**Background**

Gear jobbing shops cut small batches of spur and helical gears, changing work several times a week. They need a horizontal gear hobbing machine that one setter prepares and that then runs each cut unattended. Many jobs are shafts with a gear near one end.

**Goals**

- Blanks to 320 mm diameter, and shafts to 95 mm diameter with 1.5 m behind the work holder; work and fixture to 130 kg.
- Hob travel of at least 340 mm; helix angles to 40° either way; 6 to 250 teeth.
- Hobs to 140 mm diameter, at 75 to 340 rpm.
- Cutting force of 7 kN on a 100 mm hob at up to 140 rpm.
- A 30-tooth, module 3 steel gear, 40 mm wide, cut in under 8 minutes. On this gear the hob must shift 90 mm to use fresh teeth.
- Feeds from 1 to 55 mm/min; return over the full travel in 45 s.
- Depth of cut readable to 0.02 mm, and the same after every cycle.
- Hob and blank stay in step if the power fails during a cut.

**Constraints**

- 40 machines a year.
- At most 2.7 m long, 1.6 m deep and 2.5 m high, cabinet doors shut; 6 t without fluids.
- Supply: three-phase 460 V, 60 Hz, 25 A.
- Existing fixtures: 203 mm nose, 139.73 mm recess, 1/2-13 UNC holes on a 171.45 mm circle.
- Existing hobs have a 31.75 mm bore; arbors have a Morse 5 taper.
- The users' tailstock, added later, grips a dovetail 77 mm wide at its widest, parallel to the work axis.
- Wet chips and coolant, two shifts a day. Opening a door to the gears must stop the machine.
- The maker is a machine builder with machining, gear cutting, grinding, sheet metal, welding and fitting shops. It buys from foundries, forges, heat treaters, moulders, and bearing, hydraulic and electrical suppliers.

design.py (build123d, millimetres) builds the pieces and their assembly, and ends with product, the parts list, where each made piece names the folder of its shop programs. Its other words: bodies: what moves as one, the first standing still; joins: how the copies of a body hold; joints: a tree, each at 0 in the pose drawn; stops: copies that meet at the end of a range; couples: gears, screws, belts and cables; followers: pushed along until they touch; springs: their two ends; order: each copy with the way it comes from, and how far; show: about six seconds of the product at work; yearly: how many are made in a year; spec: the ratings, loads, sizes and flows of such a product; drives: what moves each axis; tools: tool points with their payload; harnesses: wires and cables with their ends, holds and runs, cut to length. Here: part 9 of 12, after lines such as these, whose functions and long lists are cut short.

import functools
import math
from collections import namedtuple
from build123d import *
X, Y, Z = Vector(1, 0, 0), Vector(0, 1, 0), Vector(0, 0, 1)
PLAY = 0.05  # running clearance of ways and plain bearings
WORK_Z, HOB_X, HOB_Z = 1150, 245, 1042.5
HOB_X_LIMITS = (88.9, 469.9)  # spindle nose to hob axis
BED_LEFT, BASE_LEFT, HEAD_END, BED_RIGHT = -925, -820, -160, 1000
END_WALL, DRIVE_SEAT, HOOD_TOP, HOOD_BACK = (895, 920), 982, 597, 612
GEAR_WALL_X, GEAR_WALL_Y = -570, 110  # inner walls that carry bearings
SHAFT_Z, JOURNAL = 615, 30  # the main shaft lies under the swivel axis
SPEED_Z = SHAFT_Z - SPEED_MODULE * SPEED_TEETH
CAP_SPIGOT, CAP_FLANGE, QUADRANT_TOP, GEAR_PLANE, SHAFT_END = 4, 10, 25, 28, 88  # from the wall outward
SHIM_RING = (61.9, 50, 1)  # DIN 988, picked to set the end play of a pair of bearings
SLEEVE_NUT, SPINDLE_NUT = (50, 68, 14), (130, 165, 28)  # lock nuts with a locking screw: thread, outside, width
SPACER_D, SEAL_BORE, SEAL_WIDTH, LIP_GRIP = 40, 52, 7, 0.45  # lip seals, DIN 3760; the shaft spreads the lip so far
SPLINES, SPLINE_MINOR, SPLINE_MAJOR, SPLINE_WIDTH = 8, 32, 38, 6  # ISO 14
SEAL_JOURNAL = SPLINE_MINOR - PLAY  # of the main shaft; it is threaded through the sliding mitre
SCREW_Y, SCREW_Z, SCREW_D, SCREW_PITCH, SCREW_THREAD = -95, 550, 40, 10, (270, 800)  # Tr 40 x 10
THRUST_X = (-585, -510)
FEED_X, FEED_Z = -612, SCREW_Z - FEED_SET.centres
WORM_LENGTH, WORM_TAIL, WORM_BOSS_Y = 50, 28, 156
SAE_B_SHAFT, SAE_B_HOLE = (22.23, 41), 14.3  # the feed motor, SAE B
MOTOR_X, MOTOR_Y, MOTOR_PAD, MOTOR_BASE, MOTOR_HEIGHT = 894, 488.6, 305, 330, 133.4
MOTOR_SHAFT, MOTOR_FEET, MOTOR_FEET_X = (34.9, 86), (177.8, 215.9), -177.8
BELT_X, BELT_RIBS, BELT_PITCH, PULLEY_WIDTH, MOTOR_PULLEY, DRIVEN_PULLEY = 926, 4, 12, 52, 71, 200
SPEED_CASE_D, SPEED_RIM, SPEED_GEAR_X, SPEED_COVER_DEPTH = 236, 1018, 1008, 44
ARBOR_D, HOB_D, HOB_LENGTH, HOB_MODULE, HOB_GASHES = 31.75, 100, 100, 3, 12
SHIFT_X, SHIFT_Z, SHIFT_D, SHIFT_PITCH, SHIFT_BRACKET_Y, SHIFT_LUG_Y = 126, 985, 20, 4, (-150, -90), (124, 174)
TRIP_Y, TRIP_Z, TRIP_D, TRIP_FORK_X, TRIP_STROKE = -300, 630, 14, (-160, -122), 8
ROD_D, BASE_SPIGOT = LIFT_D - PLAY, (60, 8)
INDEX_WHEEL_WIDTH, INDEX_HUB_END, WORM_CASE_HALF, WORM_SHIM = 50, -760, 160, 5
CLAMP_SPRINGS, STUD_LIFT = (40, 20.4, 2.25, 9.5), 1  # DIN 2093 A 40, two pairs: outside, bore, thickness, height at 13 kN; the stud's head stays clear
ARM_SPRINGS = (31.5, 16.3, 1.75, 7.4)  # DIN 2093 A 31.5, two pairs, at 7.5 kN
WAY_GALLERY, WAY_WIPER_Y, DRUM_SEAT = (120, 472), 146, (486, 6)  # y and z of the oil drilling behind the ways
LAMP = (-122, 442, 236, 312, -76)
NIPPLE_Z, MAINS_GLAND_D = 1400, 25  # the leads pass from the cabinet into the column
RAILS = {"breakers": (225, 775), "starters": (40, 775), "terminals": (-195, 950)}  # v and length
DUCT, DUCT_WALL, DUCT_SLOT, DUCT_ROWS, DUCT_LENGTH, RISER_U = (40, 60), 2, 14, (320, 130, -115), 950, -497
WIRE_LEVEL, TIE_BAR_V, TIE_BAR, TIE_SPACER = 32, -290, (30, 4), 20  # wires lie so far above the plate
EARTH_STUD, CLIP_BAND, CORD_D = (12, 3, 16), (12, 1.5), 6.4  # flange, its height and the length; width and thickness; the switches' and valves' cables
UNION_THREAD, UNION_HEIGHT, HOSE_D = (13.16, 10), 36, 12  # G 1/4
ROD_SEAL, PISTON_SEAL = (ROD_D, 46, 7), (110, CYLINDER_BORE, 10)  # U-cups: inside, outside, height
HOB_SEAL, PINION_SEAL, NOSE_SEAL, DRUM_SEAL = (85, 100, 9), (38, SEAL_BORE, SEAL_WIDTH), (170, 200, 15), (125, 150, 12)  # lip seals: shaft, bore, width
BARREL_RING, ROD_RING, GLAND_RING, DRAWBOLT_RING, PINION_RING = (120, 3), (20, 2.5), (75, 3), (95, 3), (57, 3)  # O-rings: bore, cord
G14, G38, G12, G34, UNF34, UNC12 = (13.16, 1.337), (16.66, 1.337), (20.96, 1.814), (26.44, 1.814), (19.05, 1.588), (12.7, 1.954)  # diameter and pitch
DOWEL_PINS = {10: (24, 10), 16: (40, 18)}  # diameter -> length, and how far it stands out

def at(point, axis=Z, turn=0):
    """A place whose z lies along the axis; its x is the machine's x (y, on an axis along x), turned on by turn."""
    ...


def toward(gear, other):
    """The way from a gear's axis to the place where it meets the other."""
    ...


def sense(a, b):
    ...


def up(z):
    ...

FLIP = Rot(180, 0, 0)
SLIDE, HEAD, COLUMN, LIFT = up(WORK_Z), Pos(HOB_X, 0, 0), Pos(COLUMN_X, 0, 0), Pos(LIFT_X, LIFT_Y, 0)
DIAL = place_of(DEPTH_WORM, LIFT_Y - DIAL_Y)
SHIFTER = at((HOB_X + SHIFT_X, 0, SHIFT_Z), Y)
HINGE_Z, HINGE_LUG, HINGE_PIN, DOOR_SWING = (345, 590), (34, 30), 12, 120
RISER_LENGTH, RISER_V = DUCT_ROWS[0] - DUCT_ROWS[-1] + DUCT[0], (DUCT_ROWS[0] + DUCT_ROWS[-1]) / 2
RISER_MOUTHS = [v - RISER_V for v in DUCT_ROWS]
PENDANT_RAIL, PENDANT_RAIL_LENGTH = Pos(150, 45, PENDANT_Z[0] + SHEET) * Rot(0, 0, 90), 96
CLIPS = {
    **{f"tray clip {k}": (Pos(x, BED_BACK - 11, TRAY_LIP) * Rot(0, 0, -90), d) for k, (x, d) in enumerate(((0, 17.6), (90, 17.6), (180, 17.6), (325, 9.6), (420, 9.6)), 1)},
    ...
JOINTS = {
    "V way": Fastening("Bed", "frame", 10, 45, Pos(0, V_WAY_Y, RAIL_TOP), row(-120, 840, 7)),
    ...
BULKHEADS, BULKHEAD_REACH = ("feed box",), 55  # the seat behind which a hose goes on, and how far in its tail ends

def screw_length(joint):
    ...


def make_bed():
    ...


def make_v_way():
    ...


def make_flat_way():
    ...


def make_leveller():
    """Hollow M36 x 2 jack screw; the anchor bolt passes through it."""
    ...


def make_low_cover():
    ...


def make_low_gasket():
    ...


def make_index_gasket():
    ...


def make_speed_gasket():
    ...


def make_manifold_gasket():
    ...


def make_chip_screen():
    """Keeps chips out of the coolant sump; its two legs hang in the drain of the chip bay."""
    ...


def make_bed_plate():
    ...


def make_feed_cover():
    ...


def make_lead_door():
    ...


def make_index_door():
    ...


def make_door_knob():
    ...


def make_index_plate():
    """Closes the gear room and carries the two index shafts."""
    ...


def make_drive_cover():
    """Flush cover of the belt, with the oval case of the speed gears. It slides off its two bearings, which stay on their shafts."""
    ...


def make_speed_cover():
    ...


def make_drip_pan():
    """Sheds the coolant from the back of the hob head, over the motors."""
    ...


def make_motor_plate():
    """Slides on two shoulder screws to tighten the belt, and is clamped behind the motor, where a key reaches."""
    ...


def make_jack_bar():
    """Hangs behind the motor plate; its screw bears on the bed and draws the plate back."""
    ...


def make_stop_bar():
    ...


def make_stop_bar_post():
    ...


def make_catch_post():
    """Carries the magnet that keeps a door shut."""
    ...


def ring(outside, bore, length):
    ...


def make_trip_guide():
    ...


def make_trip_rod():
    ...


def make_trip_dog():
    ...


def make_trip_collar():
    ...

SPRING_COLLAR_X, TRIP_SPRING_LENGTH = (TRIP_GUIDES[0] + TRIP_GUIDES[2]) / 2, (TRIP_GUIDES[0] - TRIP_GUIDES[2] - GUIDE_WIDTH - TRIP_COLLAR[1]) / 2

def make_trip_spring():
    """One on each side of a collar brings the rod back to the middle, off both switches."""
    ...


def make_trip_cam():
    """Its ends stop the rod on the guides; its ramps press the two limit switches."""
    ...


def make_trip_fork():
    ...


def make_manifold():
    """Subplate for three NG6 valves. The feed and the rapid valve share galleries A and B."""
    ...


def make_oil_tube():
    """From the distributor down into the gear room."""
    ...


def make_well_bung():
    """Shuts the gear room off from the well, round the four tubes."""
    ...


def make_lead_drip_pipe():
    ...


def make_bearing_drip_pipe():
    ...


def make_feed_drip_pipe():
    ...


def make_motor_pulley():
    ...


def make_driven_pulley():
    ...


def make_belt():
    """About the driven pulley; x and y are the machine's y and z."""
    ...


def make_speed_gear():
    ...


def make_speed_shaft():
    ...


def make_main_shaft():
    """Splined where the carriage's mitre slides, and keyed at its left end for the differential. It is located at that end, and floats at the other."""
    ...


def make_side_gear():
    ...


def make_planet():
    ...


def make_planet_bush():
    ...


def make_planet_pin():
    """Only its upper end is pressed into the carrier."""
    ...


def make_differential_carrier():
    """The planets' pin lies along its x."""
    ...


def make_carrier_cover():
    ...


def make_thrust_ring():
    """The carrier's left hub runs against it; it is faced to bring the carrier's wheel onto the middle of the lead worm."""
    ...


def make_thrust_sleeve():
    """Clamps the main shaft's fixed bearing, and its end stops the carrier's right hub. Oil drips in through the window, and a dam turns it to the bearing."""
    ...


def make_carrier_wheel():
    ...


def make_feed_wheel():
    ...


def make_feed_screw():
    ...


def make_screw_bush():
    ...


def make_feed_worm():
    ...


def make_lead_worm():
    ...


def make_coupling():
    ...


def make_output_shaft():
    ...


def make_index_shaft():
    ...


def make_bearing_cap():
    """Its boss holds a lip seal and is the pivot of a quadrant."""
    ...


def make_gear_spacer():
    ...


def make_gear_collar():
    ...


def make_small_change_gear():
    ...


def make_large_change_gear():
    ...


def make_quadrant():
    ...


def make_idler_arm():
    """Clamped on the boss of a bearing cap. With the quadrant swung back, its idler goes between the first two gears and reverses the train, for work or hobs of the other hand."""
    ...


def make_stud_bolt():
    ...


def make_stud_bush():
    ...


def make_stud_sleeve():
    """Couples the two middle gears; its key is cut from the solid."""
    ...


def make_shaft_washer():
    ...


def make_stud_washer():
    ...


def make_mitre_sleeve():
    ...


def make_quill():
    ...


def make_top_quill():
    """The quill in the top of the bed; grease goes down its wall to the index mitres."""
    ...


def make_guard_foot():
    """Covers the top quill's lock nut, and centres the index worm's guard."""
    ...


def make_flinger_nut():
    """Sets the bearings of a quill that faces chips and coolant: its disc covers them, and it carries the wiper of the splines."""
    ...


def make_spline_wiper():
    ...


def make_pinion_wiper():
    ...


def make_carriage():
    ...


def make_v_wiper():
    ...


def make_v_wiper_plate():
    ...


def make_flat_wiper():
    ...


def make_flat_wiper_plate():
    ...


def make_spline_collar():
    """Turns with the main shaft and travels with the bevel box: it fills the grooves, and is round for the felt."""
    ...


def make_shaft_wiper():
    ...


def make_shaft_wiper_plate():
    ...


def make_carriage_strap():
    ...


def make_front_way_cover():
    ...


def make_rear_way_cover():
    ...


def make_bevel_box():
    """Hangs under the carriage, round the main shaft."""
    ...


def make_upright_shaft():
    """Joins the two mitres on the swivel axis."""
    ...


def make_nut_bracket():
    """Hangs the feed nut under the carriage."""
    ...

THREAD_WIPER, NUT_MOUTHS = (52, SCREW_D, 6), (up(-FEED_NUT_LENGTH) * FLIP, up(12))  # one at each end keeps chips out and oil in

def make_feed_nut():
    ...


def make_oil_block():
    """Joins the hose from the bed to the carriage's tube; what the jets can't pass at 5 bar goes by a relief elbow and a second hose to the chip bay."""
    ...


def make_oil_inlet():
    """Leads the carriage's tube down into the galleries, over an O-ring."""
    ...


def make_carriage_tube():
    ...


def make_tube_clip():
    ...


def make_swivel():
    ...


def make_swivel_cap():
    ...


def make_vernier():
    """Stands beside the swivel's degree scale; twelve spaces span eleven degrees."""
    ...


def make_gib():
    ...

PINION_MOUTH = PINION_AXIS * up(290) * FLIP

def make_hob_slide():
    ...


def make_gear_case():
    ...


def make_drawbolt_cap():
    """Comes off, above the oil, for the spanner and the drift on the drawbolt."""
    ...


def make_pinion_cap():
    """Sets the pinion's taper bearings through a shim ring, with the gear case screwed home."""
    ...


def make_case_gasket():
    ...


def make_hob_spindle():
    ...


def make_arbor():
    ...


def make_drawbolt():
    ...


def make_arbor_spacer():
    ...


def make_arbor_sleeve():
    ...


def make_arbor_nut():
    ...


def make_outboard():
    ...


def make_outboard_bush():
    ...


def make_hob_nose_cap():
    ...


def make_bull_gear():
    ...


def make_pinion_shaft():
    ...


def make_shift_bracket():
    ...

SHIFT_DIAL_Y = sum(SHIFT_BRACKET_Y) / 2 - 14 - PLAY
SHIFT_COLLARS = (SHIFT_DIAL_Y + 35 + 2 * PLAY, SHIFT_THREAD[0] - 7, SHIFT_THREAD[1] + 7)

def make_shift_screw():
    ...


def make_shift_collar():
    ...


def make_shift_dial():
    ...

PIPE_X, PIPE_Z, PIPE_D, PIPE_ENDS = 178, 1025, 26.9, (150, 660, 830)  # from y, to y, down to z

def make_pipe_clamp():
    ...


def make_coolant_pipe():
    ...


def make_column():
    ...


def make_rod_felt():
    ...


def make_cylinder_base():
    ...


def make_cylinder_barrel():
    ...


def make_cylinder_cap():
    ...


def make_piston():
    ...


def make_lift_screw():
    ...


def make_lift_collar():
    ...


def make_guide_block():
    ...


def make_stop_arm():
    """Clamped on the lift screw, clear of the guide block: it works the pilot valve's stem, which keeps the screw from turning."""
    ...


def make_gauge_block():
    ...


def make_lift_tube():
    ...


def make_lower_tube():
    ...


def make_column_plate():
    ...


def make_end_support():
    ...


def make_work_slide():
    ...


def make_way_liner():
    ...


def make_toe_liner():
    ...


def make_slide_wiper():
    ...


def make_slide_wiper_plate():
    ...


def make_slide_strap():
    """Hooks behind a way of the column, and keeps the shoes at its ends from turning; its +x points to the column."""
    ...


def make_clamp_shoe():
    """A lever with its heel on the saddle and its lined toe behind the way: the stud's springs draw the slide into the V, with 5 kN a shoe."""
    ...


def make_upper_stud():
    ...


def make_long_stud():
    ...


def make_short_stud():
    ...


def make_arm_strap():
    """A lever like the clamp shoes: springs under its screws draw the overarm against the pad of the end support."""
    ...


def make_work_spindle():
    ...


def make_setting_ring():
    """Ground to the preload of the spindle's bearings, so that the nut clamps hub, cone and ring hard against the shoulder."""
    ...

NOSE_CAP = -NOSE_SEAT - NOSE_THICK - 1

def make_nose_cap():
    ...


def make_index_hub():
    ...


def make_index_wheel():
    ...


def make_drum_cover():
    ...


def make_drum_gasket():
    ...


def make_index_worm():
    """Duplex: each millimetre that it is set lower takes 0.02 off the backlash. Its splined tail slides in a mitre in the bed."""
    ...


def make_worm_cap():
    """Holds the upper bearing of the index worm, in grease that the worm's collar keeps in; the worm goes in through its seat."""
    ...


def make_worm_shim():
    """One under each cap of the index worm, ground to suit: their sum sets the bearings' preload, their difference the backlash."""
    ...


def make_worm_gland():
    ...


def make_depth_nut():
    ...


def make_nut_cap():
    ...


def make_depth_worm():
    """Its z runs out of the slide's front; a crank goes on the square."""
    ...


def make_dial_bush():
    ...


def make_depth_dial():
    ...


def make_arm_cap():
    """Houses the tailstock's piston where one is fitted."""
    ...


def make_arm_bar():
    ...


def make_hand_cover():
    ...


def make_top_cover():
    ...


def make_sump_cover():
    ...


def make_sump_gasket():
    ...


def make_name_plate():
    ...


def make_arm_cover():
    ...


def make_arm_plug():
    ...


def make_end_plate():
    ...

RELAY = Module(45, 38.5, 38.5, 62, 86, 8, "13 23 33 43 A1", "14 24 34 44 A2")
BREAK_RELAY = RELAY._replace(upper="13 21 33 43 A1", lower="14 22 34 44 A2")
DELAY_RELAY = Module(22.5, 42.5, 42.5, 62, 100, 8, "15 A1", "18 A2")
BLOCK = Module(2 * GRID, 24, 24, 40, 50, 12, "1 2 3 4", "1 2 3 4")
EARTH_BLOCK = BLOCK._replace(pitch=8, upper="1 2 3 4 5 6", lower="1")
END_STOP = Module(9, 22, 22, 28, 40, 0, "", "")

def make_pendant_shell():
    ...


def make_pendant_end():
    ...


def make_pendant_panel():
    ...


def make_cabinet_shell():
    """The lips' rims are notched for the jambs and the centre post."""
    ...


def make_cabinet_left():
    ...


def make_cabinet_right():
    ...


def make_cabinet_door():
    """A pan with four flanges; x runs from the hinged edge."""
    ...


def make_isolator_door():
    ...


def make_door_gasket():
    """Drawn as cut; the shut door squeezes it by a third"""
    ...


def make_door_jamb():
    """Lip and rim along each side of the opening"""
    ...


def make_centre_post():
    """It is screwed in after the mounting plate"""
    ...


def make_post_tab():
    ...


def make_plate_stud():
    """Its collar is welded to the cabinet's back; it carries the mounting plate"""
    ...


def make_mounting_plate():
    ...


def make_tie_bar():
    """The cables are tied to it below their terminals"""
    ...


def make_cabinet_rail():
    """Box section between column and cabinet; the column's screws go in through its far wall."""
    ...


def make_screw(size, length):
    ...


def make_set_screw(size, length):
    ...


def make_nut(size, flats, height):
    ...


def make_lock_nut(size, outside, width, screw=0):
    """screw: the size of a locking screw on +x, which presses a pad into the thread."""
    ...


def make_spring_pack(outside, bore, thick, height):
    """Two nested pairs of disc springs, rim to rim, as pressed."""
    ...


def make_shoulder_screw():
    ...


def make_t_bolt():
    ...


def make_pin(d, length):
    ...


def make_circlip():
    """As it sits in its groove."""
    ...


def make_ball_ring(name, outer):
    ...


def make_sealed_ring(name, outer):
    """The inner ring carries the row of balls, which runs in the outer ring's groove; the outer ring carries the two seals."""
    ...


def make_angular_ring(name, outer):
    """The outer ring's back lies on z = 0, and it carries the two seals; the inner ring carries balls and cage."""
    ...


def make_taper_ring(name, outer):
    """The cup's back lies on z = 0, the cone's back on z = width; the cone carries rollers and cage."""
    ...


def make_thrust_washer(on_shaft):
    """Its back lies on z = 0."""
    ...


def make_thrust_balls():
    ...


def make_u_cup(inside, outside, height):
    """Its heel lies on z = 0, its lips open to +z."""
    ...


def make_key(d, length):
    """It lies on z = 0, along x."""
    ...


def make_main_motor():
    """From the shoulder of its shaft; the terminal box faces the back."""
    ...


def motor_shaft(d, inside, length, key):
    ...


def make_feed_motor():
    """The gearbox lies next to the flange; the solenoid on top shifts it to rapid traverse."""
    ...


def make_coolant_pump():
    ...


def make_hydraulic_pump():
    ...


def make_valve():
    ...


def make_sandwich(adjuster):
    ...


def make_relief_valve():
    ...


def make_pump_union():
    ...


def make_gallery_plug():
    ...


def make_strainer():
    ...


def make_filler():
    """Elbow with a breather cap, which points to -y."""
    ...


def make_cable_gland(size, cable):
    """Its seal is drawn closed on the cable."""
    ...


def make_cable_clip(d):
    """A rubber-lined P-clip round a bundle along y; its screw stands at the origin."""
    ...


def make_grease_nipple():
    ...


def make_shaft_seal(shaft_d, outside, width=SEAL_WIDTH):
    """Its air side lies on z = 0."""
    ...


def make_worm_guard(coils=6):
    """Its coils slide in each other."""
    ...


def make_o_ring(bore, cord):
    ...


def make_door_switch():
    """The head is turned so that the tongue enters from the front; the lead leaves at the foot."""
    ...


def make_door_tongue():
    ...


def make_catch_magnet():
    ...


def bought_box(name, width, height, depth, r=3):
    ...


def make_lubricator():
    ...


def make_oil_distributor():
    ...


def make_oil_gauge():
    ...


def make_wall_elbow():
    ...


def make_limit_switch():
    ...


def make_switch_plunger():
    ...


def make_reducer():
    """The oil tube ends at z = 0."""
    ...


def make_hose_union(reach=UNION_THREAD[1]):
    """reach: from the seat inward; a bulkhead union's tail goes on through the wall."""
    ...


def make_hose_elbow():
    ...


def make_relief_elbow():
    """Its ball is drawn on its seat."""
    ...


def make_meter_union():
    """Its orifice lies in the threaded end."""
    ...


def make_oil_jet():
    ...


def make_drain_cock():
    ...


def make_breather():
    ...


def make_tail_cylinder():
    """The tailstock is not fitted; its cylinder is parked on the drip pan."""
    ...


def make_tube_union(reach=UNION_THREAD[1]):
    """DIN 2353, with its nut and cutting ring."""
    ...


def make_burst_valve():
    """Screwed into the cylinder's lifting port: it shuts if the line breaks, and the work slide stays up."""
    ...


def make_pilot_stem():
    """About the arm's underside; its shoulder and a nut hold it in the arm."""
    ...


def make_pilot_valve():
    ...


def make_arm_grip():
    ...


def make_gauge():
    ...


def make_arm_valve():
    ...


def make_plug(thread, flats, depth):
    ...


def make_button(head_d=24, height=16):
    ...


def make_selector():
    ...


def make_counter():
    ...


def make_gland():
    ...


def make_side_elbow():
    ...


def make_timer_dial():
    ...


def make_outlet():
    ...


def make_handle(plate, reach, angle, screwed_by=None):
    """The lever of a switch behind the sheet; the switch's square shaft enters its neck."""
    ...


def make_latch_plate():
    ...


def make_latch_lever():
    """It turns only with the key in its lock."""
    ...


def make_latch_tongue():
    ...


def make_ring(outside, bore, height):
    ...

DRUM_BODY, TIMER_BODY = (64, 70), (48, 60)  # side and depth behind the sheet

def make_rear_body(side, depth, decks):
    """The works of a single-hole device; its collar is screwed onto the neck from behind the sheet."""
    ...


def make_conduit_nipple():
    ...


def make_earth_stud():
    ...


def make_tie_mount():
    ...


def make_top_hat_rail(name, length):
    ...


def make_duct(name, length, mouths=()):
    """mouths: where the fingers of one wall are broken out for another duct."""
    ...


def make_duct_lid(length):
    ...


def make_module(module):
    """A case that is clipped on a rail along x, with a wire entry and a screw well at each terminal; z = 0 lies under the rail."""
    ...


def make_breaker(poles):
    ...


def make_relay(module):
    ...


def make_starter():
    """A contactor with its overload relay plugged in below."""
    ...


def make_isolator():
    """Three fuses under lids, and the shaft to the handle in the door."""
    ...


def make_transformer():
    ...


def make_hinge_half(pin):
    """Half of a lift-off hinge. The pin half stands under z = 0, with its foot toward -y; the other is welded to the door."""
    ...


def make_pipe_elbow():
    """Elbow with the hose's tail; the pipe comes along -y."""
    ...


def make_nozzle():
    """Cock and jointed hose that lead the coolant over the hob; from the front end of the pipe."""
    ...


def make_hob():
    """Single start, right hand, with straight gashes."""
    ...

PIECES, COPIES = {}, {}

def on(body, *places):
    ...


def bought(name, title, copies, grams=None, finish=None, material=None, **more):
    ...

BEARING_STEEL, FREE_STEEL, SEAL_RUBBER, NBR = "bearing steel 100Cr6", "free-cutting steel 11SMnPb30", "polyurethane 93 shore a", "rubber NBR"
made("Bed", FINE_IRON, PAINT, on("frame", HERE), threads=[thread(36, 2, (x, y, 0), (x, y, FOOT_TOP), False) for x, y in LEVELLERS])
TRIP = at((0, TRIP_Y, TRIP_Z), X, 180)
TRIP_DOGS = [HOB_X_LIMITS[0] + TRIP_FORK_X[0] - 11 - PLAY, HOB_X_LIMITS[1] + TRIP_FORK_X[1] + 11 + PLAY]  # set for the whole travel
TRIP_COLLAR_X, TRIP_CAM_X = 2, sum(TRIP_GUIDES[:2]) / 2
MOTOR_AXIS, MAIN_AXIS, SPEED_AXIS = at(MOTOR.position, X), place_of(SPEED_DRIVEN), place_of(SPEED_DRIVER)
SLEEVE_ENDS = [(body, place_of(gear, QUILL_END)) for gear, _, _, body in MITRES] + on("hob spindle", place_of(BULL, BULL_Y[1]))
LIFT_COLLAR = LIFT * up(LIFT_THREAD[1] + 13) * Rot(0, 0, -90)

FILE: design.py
SEALS = {  # shaft, bore and width; then each seal's housing and place, with z toward the oil
    (SPACER_D, SEAL_BORE, SEAL_WIDTH): [(f"Bearing cap-{k}", JOINTS[f"cap {k}"].place * up(QUADRANT_TOP - 1) * FLIP) for k in range(1, 5)]
    + [("Worm gland-1", JOINTS["worm cap 2"].place * up(WORM_SHIM + 11) * FLIP)] + [("Drive cover-1", at((SPEED_GEAR_X - 2 - SEAL_WIDTH, 0, z), X)) for z in (SPEED_Z, SHAFT_Z)],
    (WORM_TAIL, SEAL_BORE, SEAL_WIDTH): [("Bed-1", at((FEED_X, WORM_BOSS_Y - 8, FEED_Z), -Y))],
    (SPLINE_MINOR, 62, SEAL_WIDTH): [("Bed-1", at((HEAD_END - 2, 0, SHAFT_Z), -X)), ("Bed-1", at((GEAR_WALL_X + 34, 0, SHAFT_Z), -X))],
    (36, 62, SEAL_WIDTH): [("Bed-1", at((END_WALL[1] - 2, 0, SHAFT_Z), -X))],
    (SCREW_D, 62, SEAL_WIDTH): [("Bed-1", at((HEAD_END - 2, SCREW_Y, SCREW_Z), -X)), ("Bed-1", at((THRUST_X[1] + 11, SCREW_Y, SCREW_Z), -X))],
    HOB_SEAL: [("Hob nose cap-1", JOINTS["hob nose cap"].place * up(HOB_SEAL[2] + 1) * FLIP)], PINION_SEAL: [("Hob slide-1", HEAD * PINION_MOUTH * up(-1) * FLIP)],
    NOSE_SEAL: [("Nose cap-1", JOINTS["nose cap"].place * up(NOSE_CAP - 1) * FLIP)], DRUM_SEAL: [("Drum cover-1", JOINTS["drum cover"].place * up(DRUM_SEAL[2] + 3 - DRUM_SEAT[1]) * FLIP)]}
for (seal_d, seal_bore, seal_width), seal_seats in SEALS.items():
    bought(f"Seal {seal_d}x{seal_bore}", f"rotary shaft seal {seal_d} x {seal_bore} x {seal_width}, type A, nbr",
           [(COPIES[housing.rpartition("-")[0]][0][0], place) for housing, place in seal_seats], round(seal_bore * seal_width / 15), "black rubber", NBR)

# M6 set screws: the body, the collar's place, and the diameter of the rod that the tip bears on
SET_SCREWS = [*[("trip rod", TRIP * up(x), TRIP_D) for x in (TRIP_CAM_X, *TRIP_DOGS, TRIP_COLLAR_X)],
              ("motor", MOTOR_AXIS * up(BELT_X - MOTOR_X - 9) * Rot(0, 0, 180), MOTOR_SHAFT[0]),
              *[("shift screw", SHIFTER * up(y), SHIFT_D) for y in (SHIFT_DIAL_Y - 12, *SHIFT_COLLARS)],
              ("hob slide", HEAD * at((PIPE_X, JOINTS["pipe clamp"].place.position.Y, PIPE_Z), Y), PIPE_D),
              ("piston", LIFT_COLLAR, ROD_D), ("depth dial", DIAL * up(30 + PLAY), 25 - PLAY), ("trip rod", TRIP * up(SPRING_COLLAR_X), TRIP_D)]
NUT_SCREW_BASE = len(SET_SCREWS)  # the locking screws of the sleeve nuts follow
SET_SCREWS += [(body, place * up(SLEEVE_NUT[2] / 2 + 1), SLEEVE_NUT[0]) for body, place in SLEEVE_ENDS]
bought("Set screw", "ISO4026 M6x6", [(body, place * at((d / 2 + 6, 0, 0), X)) for body, place, d in SET_SCREWS])

# cap screws of all the screwed joints
SCREWS = {}
for joint_name, fastening in JOINTS.items():
    size_name = f"M{fastening.size}x{screw_length(fastening)}"
    earlier = COPIES.get(f"Screw {size_name}", [])
    SCREWS[joint_name] = [f"Screw {size_name}-{len(earlier) + k + 1}" for k in range(len(fastening.pattern))]
    bought(f"Screw {size_name}", f"ISO4762 {size_name}", earlier + on(fastening.body, *[fastening.place * Pos(u, v, fastening.grip) for u, v in fastening.pattern]))


def placed(name, piece):
    return [place * piece for _, place in COPIES[name]]


if __name__ == "__main__":
    assembly = Compound(children=[
        *placed("Bed", make_bed()),  # Bed
        *placed("V way", make_v_way()),  # V way
        *placed("Flat way", make_flat_way()),  # Flat way
        *placed("Leveller", make_leveller()),  # Leveller
        *placed("Leveller nut", make_nut(36, 55, 18)),  # Leveller nut
        *placed("Drain plug", make_plug(26.44, 36, 14)),  # Drain plug
        *placed("Drain cock", make_drain_cock()),  # Drain cock
        *placed("Level glass", make_plug(G12[0], 30, 10)),  # Level glass
        *placed("Filler", make_filler()),  # Filler
        *placed("Lead gland", make_cable_gland(16, CORD_D)),  # Lead gland
        *placed("Gallery plug", make_gallery_plug()),  # Gallery plug
        *placed("Grease nipple", make_grease_nipple()),  # Grease nipple
        *placed("Dowel 10", make_pin(10, DOWEL_PINS[10][0])),  # Dowel 10
        *placed("Dowel 16", make_pin(16, DOWEL_PINS[16][0])),  # Dowel 16
        *placed("Low gasket", make_low_gasket()),  # Low gasket
        *placed("Index gasket", make_index_gasket()),  # Index gasket
        *placed("Speed gasket", make_speed_gasket()),  # Speed gasket
        *placed("Chip screen", make_chip_screen()),  # Chip screen
        *placed("Catch post", make_catch_post()),  # Catch post
        *placed("Catch magnet", make_catch_magnet()),  # Catch magnet
        *placed("Door switch", make_door_switch()),  # Door switch
        *placed("Door tongue", make_door_tongue()),  # Door tongue
        *placed("Low cover", make_low_cover()),  # Low cover
        *placed("Bed plate", make_bed_plate()),  # Bed plate
        *placed("Feed cover", make_feed_cover()),  # Feed cover
        *placed("Lead door", make_lead_door()),  # Lead door
        *placed("Index door", make_index_door()),  # Index door
        *placed("Door knob", make_door_knob()),  # Door knob
        *placed("Hinge pin", make_pin(HINGE_PIN, 60)),  # Hinge pin
        *placed("Stop pin", make_pin(16, 60)),  # Stop pin
        *placed("Index plate", make_index_plate()),  # Index plate
        *placed("Drive cover", make_drive_cover()),  # Drive cover
        *placed("Speed cover", make_speed_cover()),  # Speed cover
        *placed("Drip pan", make_drip_pan()),  # Drip pan
        *placed("Stop bar", make_stop_bar()),  # Stop bar
        *placed("Stop bar post", make_stop_bar_post()),  # Stop bar post
        *placed("Trip guide", make_trip_guide()),  # Trip guide
        *placed("Trip rod", make_trip_rod()),  # Trip rod
        *placed("Trip cam", make_trip_cam()),  # Trip cam
        *placed("Trip dog", make_trip_dog()),  # Trip dog
        *placed("Trip collar", make_trip_collar()),  # Trip collar
        *placed("Trip spring", make_trip_spring()),  # Trip spring
        *placed("Trip fork", make_trip_fork()),  # Trip fork
        *placed("Limit switch", make_limit_switch()),  # Limit switch
        *placed("Switch plunger", make_switch_plunger()),  # Switch plunger
        *placed("Motor plate", make_motor_plate()),  # Motor plate
        *placed("Shoulder screw", make_shoulder_screw()),  # Shoulder screw
        *placed("Jack bar", make_jack_bar()),  # Jack bar
        *placed("Main motor", make_main_motor()),  # Main motor
        *placed("Main motor shaft", motor_shaft(MOTOR_SHAFT[0], 59, MOTOR_SHAFT[1], 60)),  # Main motor shaft
        *placed("Motor pulley", make_motor_pulley()),  # Motor pulley
        *placed("Driven pulley", make_driven_pulley()),  # Driven pulley
        *placed("Belt", make_belt()),  # Belt
        *placed("Speed shaft", make_speed_shaft()),  # Speed shaft
        *placed("Main shaft", make_main_shaft()),  # Main shaft
        *placed("Speed gear", make_speed_gear()),  # Speed gear
        *placed("Quill", make_quill()),  # Quill
        *placed("Top quill", make_top_quill()),  # Top quill
        *placed("Mitre sleeve", make_mitre_sleeve()),  # Mitre sleeve
        *placed("Bearing 7010 outer", make_angular_ring("7010", True)),  # Bearing 7010 outer
        *placed("Bearing 7010 inner", make_angular_ring("7010", False)),  # Bearing 7010 inner
        *placed("Lock nut M50", make_lock_nut(*SLEEVE_NUT, 6)),  # Lock nut M50
        *placed("Flinger nut", make_flinger_nut()),  # Flinger nut
        *placed("Spline wiper", make_spline_wiper()),  # Spline wiper
        *placed("Pinion wiper", make_pinion_wiper()),  # Pinion wiper
        *placed("Differential carrier", make_differential_carrier()),  # Differential carrier
        *placed("Carrier cover", make_carrier_cover()),  # Carrier cover
        *placed("Carrier wheel", make_carrier_wheel()),  # Carrier wheel
        *placed("Thrust ring", make_thrust_ring()),  # Thrust ring
        *placed("Thrust sleeve", make_thrust_sleeve()),  # Thrust sleeve
        *placed("Side gear", make_side_gear()),  # Side gear
        *placed("Planet", make_planet()),  # Planet
        *placed("Planet bush", make_planet_bush()),  # Planet bush
        *placed("Planet pin", make_planet_pin()),  # Planet pin
        *placed("Output shaft", make_output_shaft()),  # Output shaft
        *placed("Index shaft", make_index_shaft()),  # Index shaft
        *placed("Feed worm", make_feed_worm()),  # Feed worm
        *placed("Lead worm", make_lead_worm()),  # Lead worm
        *placed("Feed wheel", make_feed_wheel()),  # Feed wheel
        *placed("Feed screw", make_feed_screw()),  # Feed screw
        *placed("Screw bush", make_screw_bush()),  # Screw bush
        *placed("Coupling", make_coupling()),  # Coupling
        *placed("Feed motor", make_feed_motor()),  # Feed motor
        *placed("Feed motor shaft", motor_shaft(SAE_B_SHAFT[0], 39, SAE_B_SHAFT[1], 25)),  # Feed motor shaft
        *placed("Bearing cap", make_bearing_cap()),  # Bearing cap
        *placed("Lock screw", make_set_screw(6, 30)),  # Lock screw
        *placed("Seal 40x52", make_shaft_seal(SPACER_D, SEAL_BORE)),  # Seal 40x52
        *placed("Seal 28x52", make_shaft_seal(WORM_TAIL, SEAL_BORE)),  # Seal 28x52
        *placed("Seal 32x62", make_shaft_seal(SEAL_JOURNAL, 62)),  # Seal 32x62
        *placed("Seal 36x62", make_shaft_seal(36, 62)),  # Seal 36x62
        *placed("Seal 40x62", make_shaft_seal(SCREW_D, 62)),  # Seal 40x62
        *placed("Gear spacer", make_gear_spacer()),  # Gear spacer
        *placed("Gear collar", make_gear_collar()),  # Gear collar
        *placed("Small change gear", make_small_change_gear()),  # Small change gear
        *placed("Large change gear", make_large_change_gear()),  # Large change gear
        *placed("Quadrant", make_quadrant()),  # Quadrant
        *placed("Idler arm", make_idler_arm()),  # Idler arm
        *placed("Stud bolt", make_stud_bolt()),  # Stud bolt
        *placed("Stud bush", make_stud_bush()),  # Stud bush
        *placed("Stud sleeve", make_stud_sleeve()),  # Stud sleeve
        *placed("Stud washer", make_stud_washer()),  # Stud washer
        *placed("Stud nut", make_nut(16, 24, 8)),  # Stud nut
        *placed("Shaft washer", make_shaft_washer()),  # Shaft washer
        *placed("Shaft nut", make_nut(20, 30, 10)),  # Shaft nut
        *placed("Key 8x40", make_key(JOURNAL, 40)),  # Key 8x40
        *placed("Key 8x25", make_key(JOURNAL, 25)),  # Key 8x25
        *placed("Coupling key", make_key(SAE_B_SHAFT[0], 25)),  # Coupling key
        *placed("Key 10x40", make_key(36, 40)),  # Key 10x40
        *placed("Bearing 6205 outer", make_ball_ring("6205", True)),  # Bearing 6205 outer
        *placed("Bearing 6205 inner", make_ball_ring("6205", False)),  # Bearing 6205 inner
        *placed("Circlip", make_circlip()),  # Circlip
        *placed("Bearing 6206 outer", make_sealed_ring("6206", True)),  # Bearing 6206 outer
        *placed("Bearing 6206 inner", make_sealed_ring("6206", False)),  # Bearing 6206 inner
        *placed("Bearing 30206 outer", make_taper_ring("30206", True)),  # Bearing 30206 outer
        *placed("Bearing 30206 inner", make_taper_ring("30206", False)),  # Bearing 30206 inner
        *placed("Carriage", make_carriage()),  # Carriage
        *placed("Carriage strap", make_carriage_strap()),  # Carriage strap
        *placed("Front way cover", make_front_way_cover()),  # Front way cover
        *placed("Rear way cover", make_rear_way_cover()),  # Rear way cover
        *placed("Bevel box", make_bevel_box()),  # Bevel box
        *placed("Spline collar", make_spline_collar()),  # Spline collar
        *placed("Upright shaft", make_upright_shaft()),  # Upright shaft
        *placed("Nut bracket", make_nut_bracket()),  # Nut bracket
        *placed("Feed nut", make_feed_nut()),  # Feed nut
        *placed("Thread wiper", ring(*THREAD_WIPER)),  # Thread wiper
        *placed("Oil block", make_oil_block()),  # Oil block
        *placed("Carriage tube", make_carriage_tube()),  # Carriage tube
        *placed("Tube clip", make_tube_clip()),  # Tube clip
        *placed("Oil inlet", make_oil_inlet()),  # Oil inlet
        *placed("Inlet ring", make_o_ring(8, 2)),  # Inlet ring
        *placed("V wiper", make_v_wiper()),  # V wiper
        *placed("V wiper plate", make_v_wiper_plate()),  # V wiper plate
        *placed("Flat wiper", make_flat_wiper()),  # Flat wiper
        *placed("Flat wiper plate", make_flat_wiper_plate()),  # Flat wiper plate
        *placed("Shaft wiper", make_shaft_wiper()),  # Shaft wiper
        *placed("Shaft wiper plate", make_shaft_wiper_plate()),  # Shaft wiper plate
        *placed("T bolt", make_t_bolt()),  # T bolt
        *placed("Swivel nut", make_nut(16, 24, 14.8)),  # Swivel nut
        *placed("Swivel", make_swivel()),  # Swivel
        *placed("Swivel cap", make_swivel_cap()),  # Swivel cap
        *placed("Vernier", make_vernier()),  # Vernier
        *placed("Gib", make_gib()),  # Gib
        *placed("Gib screw", make_set_screw(10, 50)),  # Gib screw
        *placed("Gib nut", make_nut(10, 16, 5)),  # Gib nut
        *placed("Shift bracket", make_shift_bracket()),  # Shift bracket
        *placed("Shift screw", make_shift_screw()),  # Shift screw
        *placed("Shift dial", make_shift_dial()),  # Shift dial
        *placed("Shift collar", make_shift_collar()),  # Shift collar
        *placed("Hob slide", make_hob_slide()),  # Hob slide
        *placed("Gear case", make_gear_case()),  # Gear case
        *placed("Case gasket", make_case_gasket()),  # Case gasket
        *placed("Drawbolt cap", make_drawbolt_cap()),  # Drawbolt cap
        *placed("Pinion cap", make_pinion_cap()),  # Pinion cap
        *placed("Drawbolt ring", make_o_ring(*DRAWBOLT_RING)),  # Drawbolt ring
        *placed("Pinion ring", make_o_ring(*PINION_RING)),  # Pinion ring
        *placed("Shim ring", ring(*SHIM_RING)),  # Shim ring
        *placed("Seal 85x100", make_shaft_seal(*HOB_SEAL)),  # Seal 85x100
        *placed("Seal 38x52", make_shaft_seal(*PINION_SEAL)),  # Seal 38x52
        *placed("Hob nose cap", make_hob_nose_cap()),  # Hob nose cap
        *placed("Outboard", make_outboard()),  # Outboard
        *placed("Outboard bush", make_outboard_bush()),  # Outboard bush
        *placed("Pinion shaft", make_pinion_shaft()),  # Pinion shaft
        *placed("Hob spindle", make_hob_spindle()),  # Hob spindle
        *placed("Bull gear", make_bull_gear()),  # Bull gear
        *placed("Arbor", make_arbor()),  # Arbor
        *placed("Drawbolt", make_drawbolt()),  # Drawbolt
        *placed("Arbor spacer", make_arbor_spacer()),  # Arbor spacer
        *placed("Arbor sleeve", make_arbor_sleeve()),  # Arbor sleeve
        *placed("Arbor nut", make_arbor_nut()),  # Arbor nut
        *placed("Hob", make_hob()),  # Hob
        *placed("Hob key", make_key(ARBOR_D, 90)),  # Hob key
        *placed("Key 14x45", make_key(50, 45)),  # Key 14x45
        *placed("Bearing 30212 outer", make_taper_ring("30212", True)),  # Bearing 30212 outer
        *placed("Bearing 30212 inner", make_taper_ring("30212", False)),  # Bearing 30212 inner
        *placed("Bearing 30210 outer", make_taper_ring("30210", True)),  # Bearing 30210 outer
        *placed("Bearing 30210 inner", make_taper_ring("30210", False)),  # Bearing 30210 inner
        *placed("Bearing 30208 outer", make_taper_ring("30208", True)),  # Bearing 30208 outer
        *placed("Bearing 30208 inner", make_taper_ring("30208", False)),  # Bearing 30208 inner
        *placed("Pipe clamp", make_pipe_clamp()),  # Pipe clamp
        *placed("Coolant pipe", make_coolant_pipe()),  # Coolant pipe
        *placed("Pipe elbow", make_pipe_elbow()),  # Pipe elbow
        *placed("Nozzle", make_nozzle()),  # Nozzle
        *placed("Column", make_column()),  # Column
        *placed("Column plate", make_column_plate()),  # Column plate
        *placed("End support", make_end_support()),  # End support
        *placed("Cylinder base", make_cylinder_base()),  # Cylinder base
        *placed("Rod felt", make_rod_felt()),  # Rod felt
        *placed("Barrel ring", make_o_ring(*BARREL_RING)),  # Barrel ring
        *placed("Rod ring", make_o_ring(*ROD_RING)),  # Rod ring
        *placed("Cylinder barrel", make_cylinder_barrel()),  # Cylinder barrel
        *placed("Cylinder cap", make_cylinder_cap()),  # Cylinder cap
        *placed("Piston", make_piston()),  # Piston
        *placed("Piston seal", make_u_cup(*PISTON_SEAL)),  # Piston seal
        *placed("Rod seal", make_u_cup(*ROD_SEAL)),  # Rod seal
        *placed("Lift screw", make_lift_screw()),  # Lift screw
        *placed("Lift collar", make_lift_collar()),  # Lift collar
        *placed("Lock nut M30", make_lock_nut(30, 45, 7)),  # Lock nut M30
        *placed("Stop arm", make_stop_arm()),  # Stop arm
        *placed("Guide block", make_guide_block()),  # Guide block
        *placed("Pilot valve", make_pilot_valve()),  # Pilot valve
        *placed("Pilot stem", make_pilot_stem()),  # Pilot stem
        *placed("Stem nut", make_nut(8, 13, 6.8)),  # Stem nut
        *placed("Gauge block", make_gauge_block()),  # Gauge block
        *placed("Gauge", make_gauge()),  # Gauge
        *placed("Lift tube", make_lift_tube()),  # Lift tube
        *placed("Lower tube", make_lower_tube()),  # Lower tube
        *placed("Tube union", make_tube_union()),  # Tube union
        *placed("Tube bulkhead", make_tube_union(BULKHEAD_REACH)),  # Tube bulkhead
        *placed("Burst valve", make_burst_valve()),  # Burst valve
        *placed("Work slide", make_work_slide()),  # Work slide
        *placed("Slide wiper", make_slide_wiper()),  # Slide wiper
        *placed("Slide wiper plate", make_slide_wiper_plate()),  # Slide wiper plate

        *placed("Slide strap", make_slide_strap()),  # Slide strap
        *placed("Clamp shoe", make_clamp_shoe()),  # Clamp shoe
        *placed("Clamp springs", make_spring_pack(*CLAMP_SPRINGS)),  # Clamp springs
        *placed("Arm springs", make_spring_pack(*ARM_SPRINGS)),  # Arm springs
        *placed("Upper stud", make_upper_stud()),  # Upper stud
        *placed("Long stud", make_long_stud()),  # Long stud
        *placed("Short stud", make_short_stud()),  # Short stud
        *placed("Arm strap", make_arm_strap()),  # Arm strap
        *placed("Way liner", make_way_liner()),  # Way liner
        *placed("Toe liner", make_toe_liner()),  # Toe liner
        *placed("Work spindle", make_work_spindle()),  # Work spindle
        *placed("Nose cap", make_nose_cap()),  # Nose cap
        *placed("Drum cover", make_drum_cover()),  # Drum cover
        *placed("Drum gasket", make_drum_gasket()),  # Drum gasket
        *placed("Seal 170x200", make_shaft_seal(*NOSE_SEAL)),  # Seal 170x200
        *placed("Seal 125x150", make_shaft_seal(*DRUM_SEAL)),  # Seal 125x150
        *placed("Setting ring", make_setting_ring()),  # Setting ring
        *placed("Index hub", make_index_hub()),  # Index hub
        *placed("Index wheel", make_index_wheel()),  # Index wheel
        *placed("Key 20x70", make_key(130, 70)),  # Key 20x70
        *placed("Lock nut M130", make_lock_nut(*SPINDLE_NUT, 10)),  # Lock nut M130
        *placed("Spindle nut screw", make_set_screw(10, 16)),  # Spindle nut screw
        *placed("Bearing 32028 outer", make_taper_ring("32028", True)),  # Bearing 32028 outer
        *placed("Bearing 32028 inner", make_taper_ring("32028", False)),  # Bearing 32028 inner
        *placed("Bearing 32026 outer", make_taper_ring("32026", True)),  # Bearing 32026 outer
        *placed("Bearing 32026 inner", make_taper_ring("32026", False)),  # Bearing 32026 inner
        *placed("Index worm", make_index_worm()),  # Index worm
        *placed("Worm cap", make_worm_cap()),  # Worm cap
        *placed("Worm shim", make_worm_shim()),  # Worm shim
        *placed("Worm gland", make_worm_gland()),  # Worm gland
        *placed("Guard foot", make_guard_foot()),  # Guard foot
        *placed("Worm guard", make_worm_guard()),  # Worm guard
        *placed("Gland ring", make_o_ring(*GLAND_RING)),  # Gland ring
        *placed("Depth nut", make_depth_nut()),  # Depth nut
        *placed("Thrust housing washer", make_thrust_washer(False)),  # Thrust housing washer
        *placed("Thrust balls", make_thrust_balls()),  # Thrust balls
        *placed("Thrust shaft washer", make_thrust_washer(True)),  # Thrust shaft washer
        *placed("Nut cap", make_nut_cap()),  # Nut cap
        *placed("Depth worm", make_depth_worm()),  # Depth worm
        *placed("Dial bush", make_dial_bush()),  # Dial bush
        *placed("Depth dial", make_depth_dial()),  # Depth dial
        *placed("Arm cap", make_arm_cap()),  # Arm cap
        *placed("Arm bar", make_arm_bar()),  # Arm bar
        *placed("Arm grip", make_arm_grip()),  # Arm grip
        *placed("Hand cover", make_hand_cover()),  # Hand cover
        *placed("Top cover", make_top_cover()),  # Top cover
        *placed("Sump cover", make_sump_cover()),  # Sump cover
        *placed("Sump gasket", make_sump_gasket()),  # Sump gasket
        *placed("Name plate", make_name_plate()),  # Name plate
        *placed("Arm cover", make_arm_cover()),  # Arm cover
        *placed("Arm plug", make_arm_plug()),  # Arm plug
        *placed("End plate", make_end_plate()),  # End plate
        *placed("Lamp", bought_box("lamp", LAMP[1] - LAMP[0], LAMP[3] - LAMP[2], 40, 8)),  # Lamp
        *placed("Arm valve", make_arm_valve()),  # Arm valve
        *placed("Junction box", bought_box("junction box", 130, 110, 40)),  # Junction box
        *placed("Pendant shell", make_pendant_shell()),  # Pendant shell
        *placed("Pendant end", make_pendant_end()),  # Pendant end
        *placed("Pendant panel", make_pendant_panel()),  # Pendant panel
        *placed("Selector", make_selector()),  # Selector
        *placed("Pilot lamp", make_button(26, 26)),  # Pilot lamp
        *placed("Black button", make_button()),  # Black button
        *placed("Green button", make_button()),  # Green button
        *placed("Red button", make_button(28, 22)),  # Red button
        *placed("Emergency stop", make_button(44, 32)),  # Emergency stop
        *placed("Counter", make_counter()),  # Counter
        *placed("Gland", make_gland()),  # Gland
        *placed("Button nut", make_nut(30, 36, 5)),  # Button nut
        *placed("Gland nut", make_nut(50, 60, 5)),  # Gland nut
        *placed("Cabinet rail", make_cabinet_rail()),  # Cabinet rail
        *placed("Cabinet shell", make_cabinet_shell()),  # Cabinet shell
        *placed("Cabinet left", make_cabinet_left()),  # Cabinet left
        *placed("Cabinet right", make_cabinet_right()),  # Cabinet right
        *placed("Cabinet door", make_cabinet_door()),  # Cabinet door
        *placed("Hinge foot", make_hinge_half(True)),  # Hinge foot
        *placed("Hinge head", make_hinge_half(False)),  # Hinge head
        *placed("Door handle", make_latch_plate()),  # Door handle
        *placed("Drum switch", make_rear_body(*DRUM_BODY, 3)),  # Drum switch
        *placed("Side elbow", make_side_elbow()),  # Side elbow
        *placed("Timer", make_rear_body(*TIMER_BODY, 1)),  # Timer
        *placed("Outlet", make_outlet()),  # Outlet
        *placed("Device nut", make_nut(22, 30, 5)),  # Device nut
        *placed("Isolator door", make_isolator_door()),  # Isolator door
        *placed("Door gasket", make_door_gasket()),  # Door gasket
        *placed("Door jamb", make_door_jamb()),  # Door jamb
        *placed("Centre post", make_centre_post()),  # Centre post
        *placed("Post tab", make_post_tab()),  # Post tab
        *placed("Plate stud", make_plate_stud()),  # Plate stud
        *placed("Mounting plate", make_mounting_plate()),  # Mounting plate
        *placed("Tie bar", make_tie_bar()),  # Tie bar
        *placed("Door lever", make_latch_lever()),  # Door lever
        *placed("Latch tongue", make_latch_tongue()),  # Latch tongue
        *placed("Latch washer", make_ring(12, 6.4, 1.6)),  # Latch washer
        *placed("Isolator handle", make_handle((76, 130), 70, 90, "isolator handle")),  # Isolator handle
        *placed("Drum handle", make_handle((70, 90), 95, 225)),  # Drum handle
        *placed("Timer dial", make_timer_dial()),  # Timer dial
        *placed("Isolator", make_isolator()),  # Isolator
        *placed("Motor breaker", make_breaker(3)),  # Motor breaker
        *placed("Pump breaker", make_breaker(3)),  # Pump breaker
        *placed("Primary breaker", make_breaker(2)),  # Primary breaker
        *placed("Control breaker", make_breaker(1)),  # Control breaker
        *placed("Motor starter", make_starter()),  # Motor starter
        *placed("Pump starter", make_starter()),  # Pump starter
        *placed("Coolant starter", make_starter()),  # Coolant starter
        *placed("Control relay", make_relay(RELAY)),  # Control relay
        *placed("Breaking relay", make_relay(BREAK_RELAY)),  # Breaking relay
        *placed("Delay relay", make_relay(DELAY_RELAY)),  # Delay relay
        *placed("Terminal block", make_module(BLOCK)),  # Terminal block
        *placed("Earth block", make_module(EARTH_BLOCK)),  # Earth block
        *placed("End stop", make_module(END_STOP)),  # End stop
        *placed("Transformer", make_transformer()),  # Transformer
        *placed("Gear rail", make_top_hat_rail("breakers rail", RAILS["breakers"][1])),  # Gear rail
        *placed("Terminal rail", make_top_hat_rail("terminals rail", RAILS["terminals"][1])),  # Terminal rail
        *placed("Pendant rail", make_top_hat_rail("pendant rail", PENDANT_RAIL_LENGTH)),  # Pendant rail
        *placed("Duct", make_duct("duct 1", DUCT_LENGTH)),  # Duct
        *placed("Duct lid", make_duct_lid(DUCT_LENGTH)),  # Duct lid
        *placed("Riser duct", make_duct("riser duct", RISER_LENGTH, RISER_MOUTHS)),  # Riser duct
        *placed("Riser duct lid", make_duct_lid(RISER_LENGTH)),  # Riser duct lid
        *placed("Bar spacer", make_ring(12, 5.3, TIE_SPACER)),  # Bar spacer
        *placed("Conduit nipple", make_conduit_nipple()),  # Conduit nipple
        *placed("Tray gland", make_cable_gland(25, CLIPS["tray clip 1"][1])),  # Tray gland
        *placed("Valve gland", make_cable_gland(25, CLIPS["valve clip"][1])),  # Valve gland
        *placed("Mains gland", make_cable_gland(MAINS_GLAND_D, 13.4)),  # Mains gland
        *placed("Mains gland nut", make_nut(MAINS_GLAND_D, 30, 5)),  # Mains gland nut
        *placed("Cable clip 18", make_cable_clip(CLIPS["tray clip 1"][1])),  # Cable clip 18
        *placed("Cable clip 10", make_cable_clip(CLIPS["tray clip 5"][1])),  # Cable clip 10
        *placed("Cable clip 13", make_cable_clip(CLIPS["valve clip"][1])),  # Cable clip 13
        *placed("Cable clip 6", make_cable_clip(CORD_D)),  # Cable clip 6
        *placed("Cable clip 12", make_cable_clip(HOSE_D)),  # Cable clip 12
        *placed("Earth stud", make_earth_stud()),  # Earth stud
        *placed("Earth nut", make_nut(6, 10, 5.2)),  # Earth nut
        *placed("Tie mount", make_tie_mount()),  # Tie mount
        *placed("Coolant pump", make_coolant_pump()),  # Coolant pump
        *placed("Hydraulic pump", make_hydraulic_pump()),  # Hydraulic pump
        *placed("Manifold", make_manifold()),  # Manifold
        *placed("Valve", make_valve()),  # Valve
        *placed("Manifold gasket", make_manifold_gasket()),  # Manifold gasket
        *placed("Flow control", make_sandwich(True)),  # Flow control
        *placed("Pilot check", make_sandwich(False)),  # Pilot check
        *placed("Relief valve", make_relief_valve()),  # Relief valve
        *placed("Pump union", make_pump_union()),  # Pump union
        *placed("Strainer", make_strainer()),  # Strainer
        *placed("Oil tube", make_oil_tube()),  # Oil tube
        *placed("Well bung", make_well_bung()),  # Well bung
        *placed("Reducer", make_reducer()),  # Reducer
        *placed("Lead drip pipe", make_lead_drip_pipe()),  # Lead drip pipe
        *placed("Bearing drip pipe", make_bearing_drip_pipe()),  # Bearing drip pipe
        *placed("Feed drip pipe", make_feed_drip_pipe()),  # Feed drip pipe
        *placed("Lubricator", make_lubricator()),  # Lubricator
        *placed("Oil distributor", make_oil_distributor()),  # Oil distributor
        *placed("Oil gauge", make_oil_gauge()),  # Oil gauge
        *placed("Wall elbow", make_wall_elbow()),  # Wall elbow
        *placed("Tail cylinder", make_tail_cylinder()),  # Tail cylinder
        *placed("Hose union", make_hose_union()),  # Hose union
        *placed("Bulkhead union", make_hose_union(BULKHEAD_REACH)),  # Bulkhead union
        *placed("Hose elbow", make_hose_elbow()),  # Hose elbow
        *placed("Relief elbow", make_relief_elbow()),  # Relief elbow
        *placed("Meter union", make_meter_union()),  # Meter union
        *placed("Oil jet", make_oil_jet()),  # Oil jet
        *placed("Breather", make_breather()),  # Breather
        *placed("Set screw", make_set_screw(6, 6)),  # Set screw
        *placed("Screw M4x8", make_screw(4, 8)),  # Screw M4x8
        *placed("Screw M4x12", make_screw(4, 12)),  # Screw M4x12
        *placed("Screw M4x40", make_screw(4, 40)),  # Screw M4x40
        *placed("Screw M5x10", make_screw(5, 10)),  # Screw M5x10
        *placed("Screw M5x20", make_screw(5, 20)),  # Screw M5x20
        *placed("Screw M5x40", make_screw(5, 40)),  # Screw M5x40
        *placed("Screw M5x50", make_screw(5, 50)),  # Screw M5x50
        *placed("Screw M5x90", make_screw(5, 90)),  # Screw M5x90
        *placed("Screw M6x12", make_screw(6, 12)),  # Screw M6x12
        *placed("Screw M6x16", make_screw(6, 16)),  # Screw M6x16
        *placed("Screw M6x20", make_screw(6, 20)),  # Screw M6x20
        *placed("Screw M6x30", make_screw(6, 30)),  # Screw M6x30
        *placed("Screw M6x70", make_screw(6, 70)),  # Screw M6x70
        *placed("Screw M8x20", make_screw(8, 20)),  # Screw M8x20
        *placed("Screw M8x25", make_screw(8, 25)),  # Screw M8x25
        *placed("Screw M8x30", make_screw(8, 30)),  # Screw M8x30
        *placed("Screw M8x55", make_screw(8, 55)),  # Screw M8x55
        *placed("Screw M8x80", make_screw(8, 80)),  # Screw M8x80
        *placed("Screw M10x30", make_screw(10, 30)),  # Screw M10x30
        *placed("Screw M10x45", make_screw(10, 45)),  # Screw M10x45
        *placed("Screw M10x60", make_screw(10, 60)),  # Screw M10x60
        *placed("Screw M10x200", make_screw(10, 200)),  # Screw M10x200
        *placed("Screw M12x25", make_screw(12, 25)),  # Screw M12x25
        *placed("Screw M12x35", make_screw(12, 35)),  # Screw M12x35
        *placed("Screw M12x90", make_screw(12, 90)),  # Screw M12x90
        *placed("Screw M16x60", make_screw(16, 60)),  # Screw M16x60
        *placed("Screw M16x80", make_screw(16, 80)),  # Screw M16x80
        *placed("Screw M20x80", make_screw(20, 80)),  # Screw M20x80
    ])

# ---------------------------------------------------------------- product

def each(name, *numbers):
    return [f"{name}-{k}" for k in numbers or range(1, len(COPIES[name]) + 1)]


def place_by_name(copy):
    name, _, number = copy.rpartition("-")
    return COPIES[name][int(number) - 1][1]


BODIES = {"frame": []}
for piece_name, piece_copies in COPIES.items():
    for copy_name, (body_name, _) in zip(each(piece_name), piece_copies):
        BODIES.setdefault(body_name, []).append(copy_name)


def joint(name, kind, carrier, point, axis, moves=None, **more):
    return {"name": name, "type": kind, "on": carrier, "moves": moves or name, "at": list(point), "axis": list(axis), **more}


def shaft(name, carrier, gear):
    return joint(name, "hinge", carrier, gear.point, [abs(v) for v in gear.axis])


def geared(follower, driver, follower_gear, driver_gear, *between):
    ratio = sense(driver_gear, follower_gear) * sum(follower_gear.axis) * sum(driver_gear.axis) * driver_gear.teeth / follower_gear.teeth
    return {"follows": follower, "drive": driver, "ratio": ratio, "between": list(between)}


def worm_ratio(wheel, worm):
    """Turns of the wheel for one of its right-hand worm."""
    return -round(wheel.axis.cross(toward(wheel, worm)).dot(worm.axis)) * sum(wheel.axis) * sum(worm.axis) * worm.teeth / wheel.teeth


def coupled(follower, driver, ratio, *between):
    return {"follows": follower, "drive": driver, "ratio": ratio, "between": list(between)}


FEED_RANGE = [limit - HOB_X for limit in HOB_X_LIMITS]
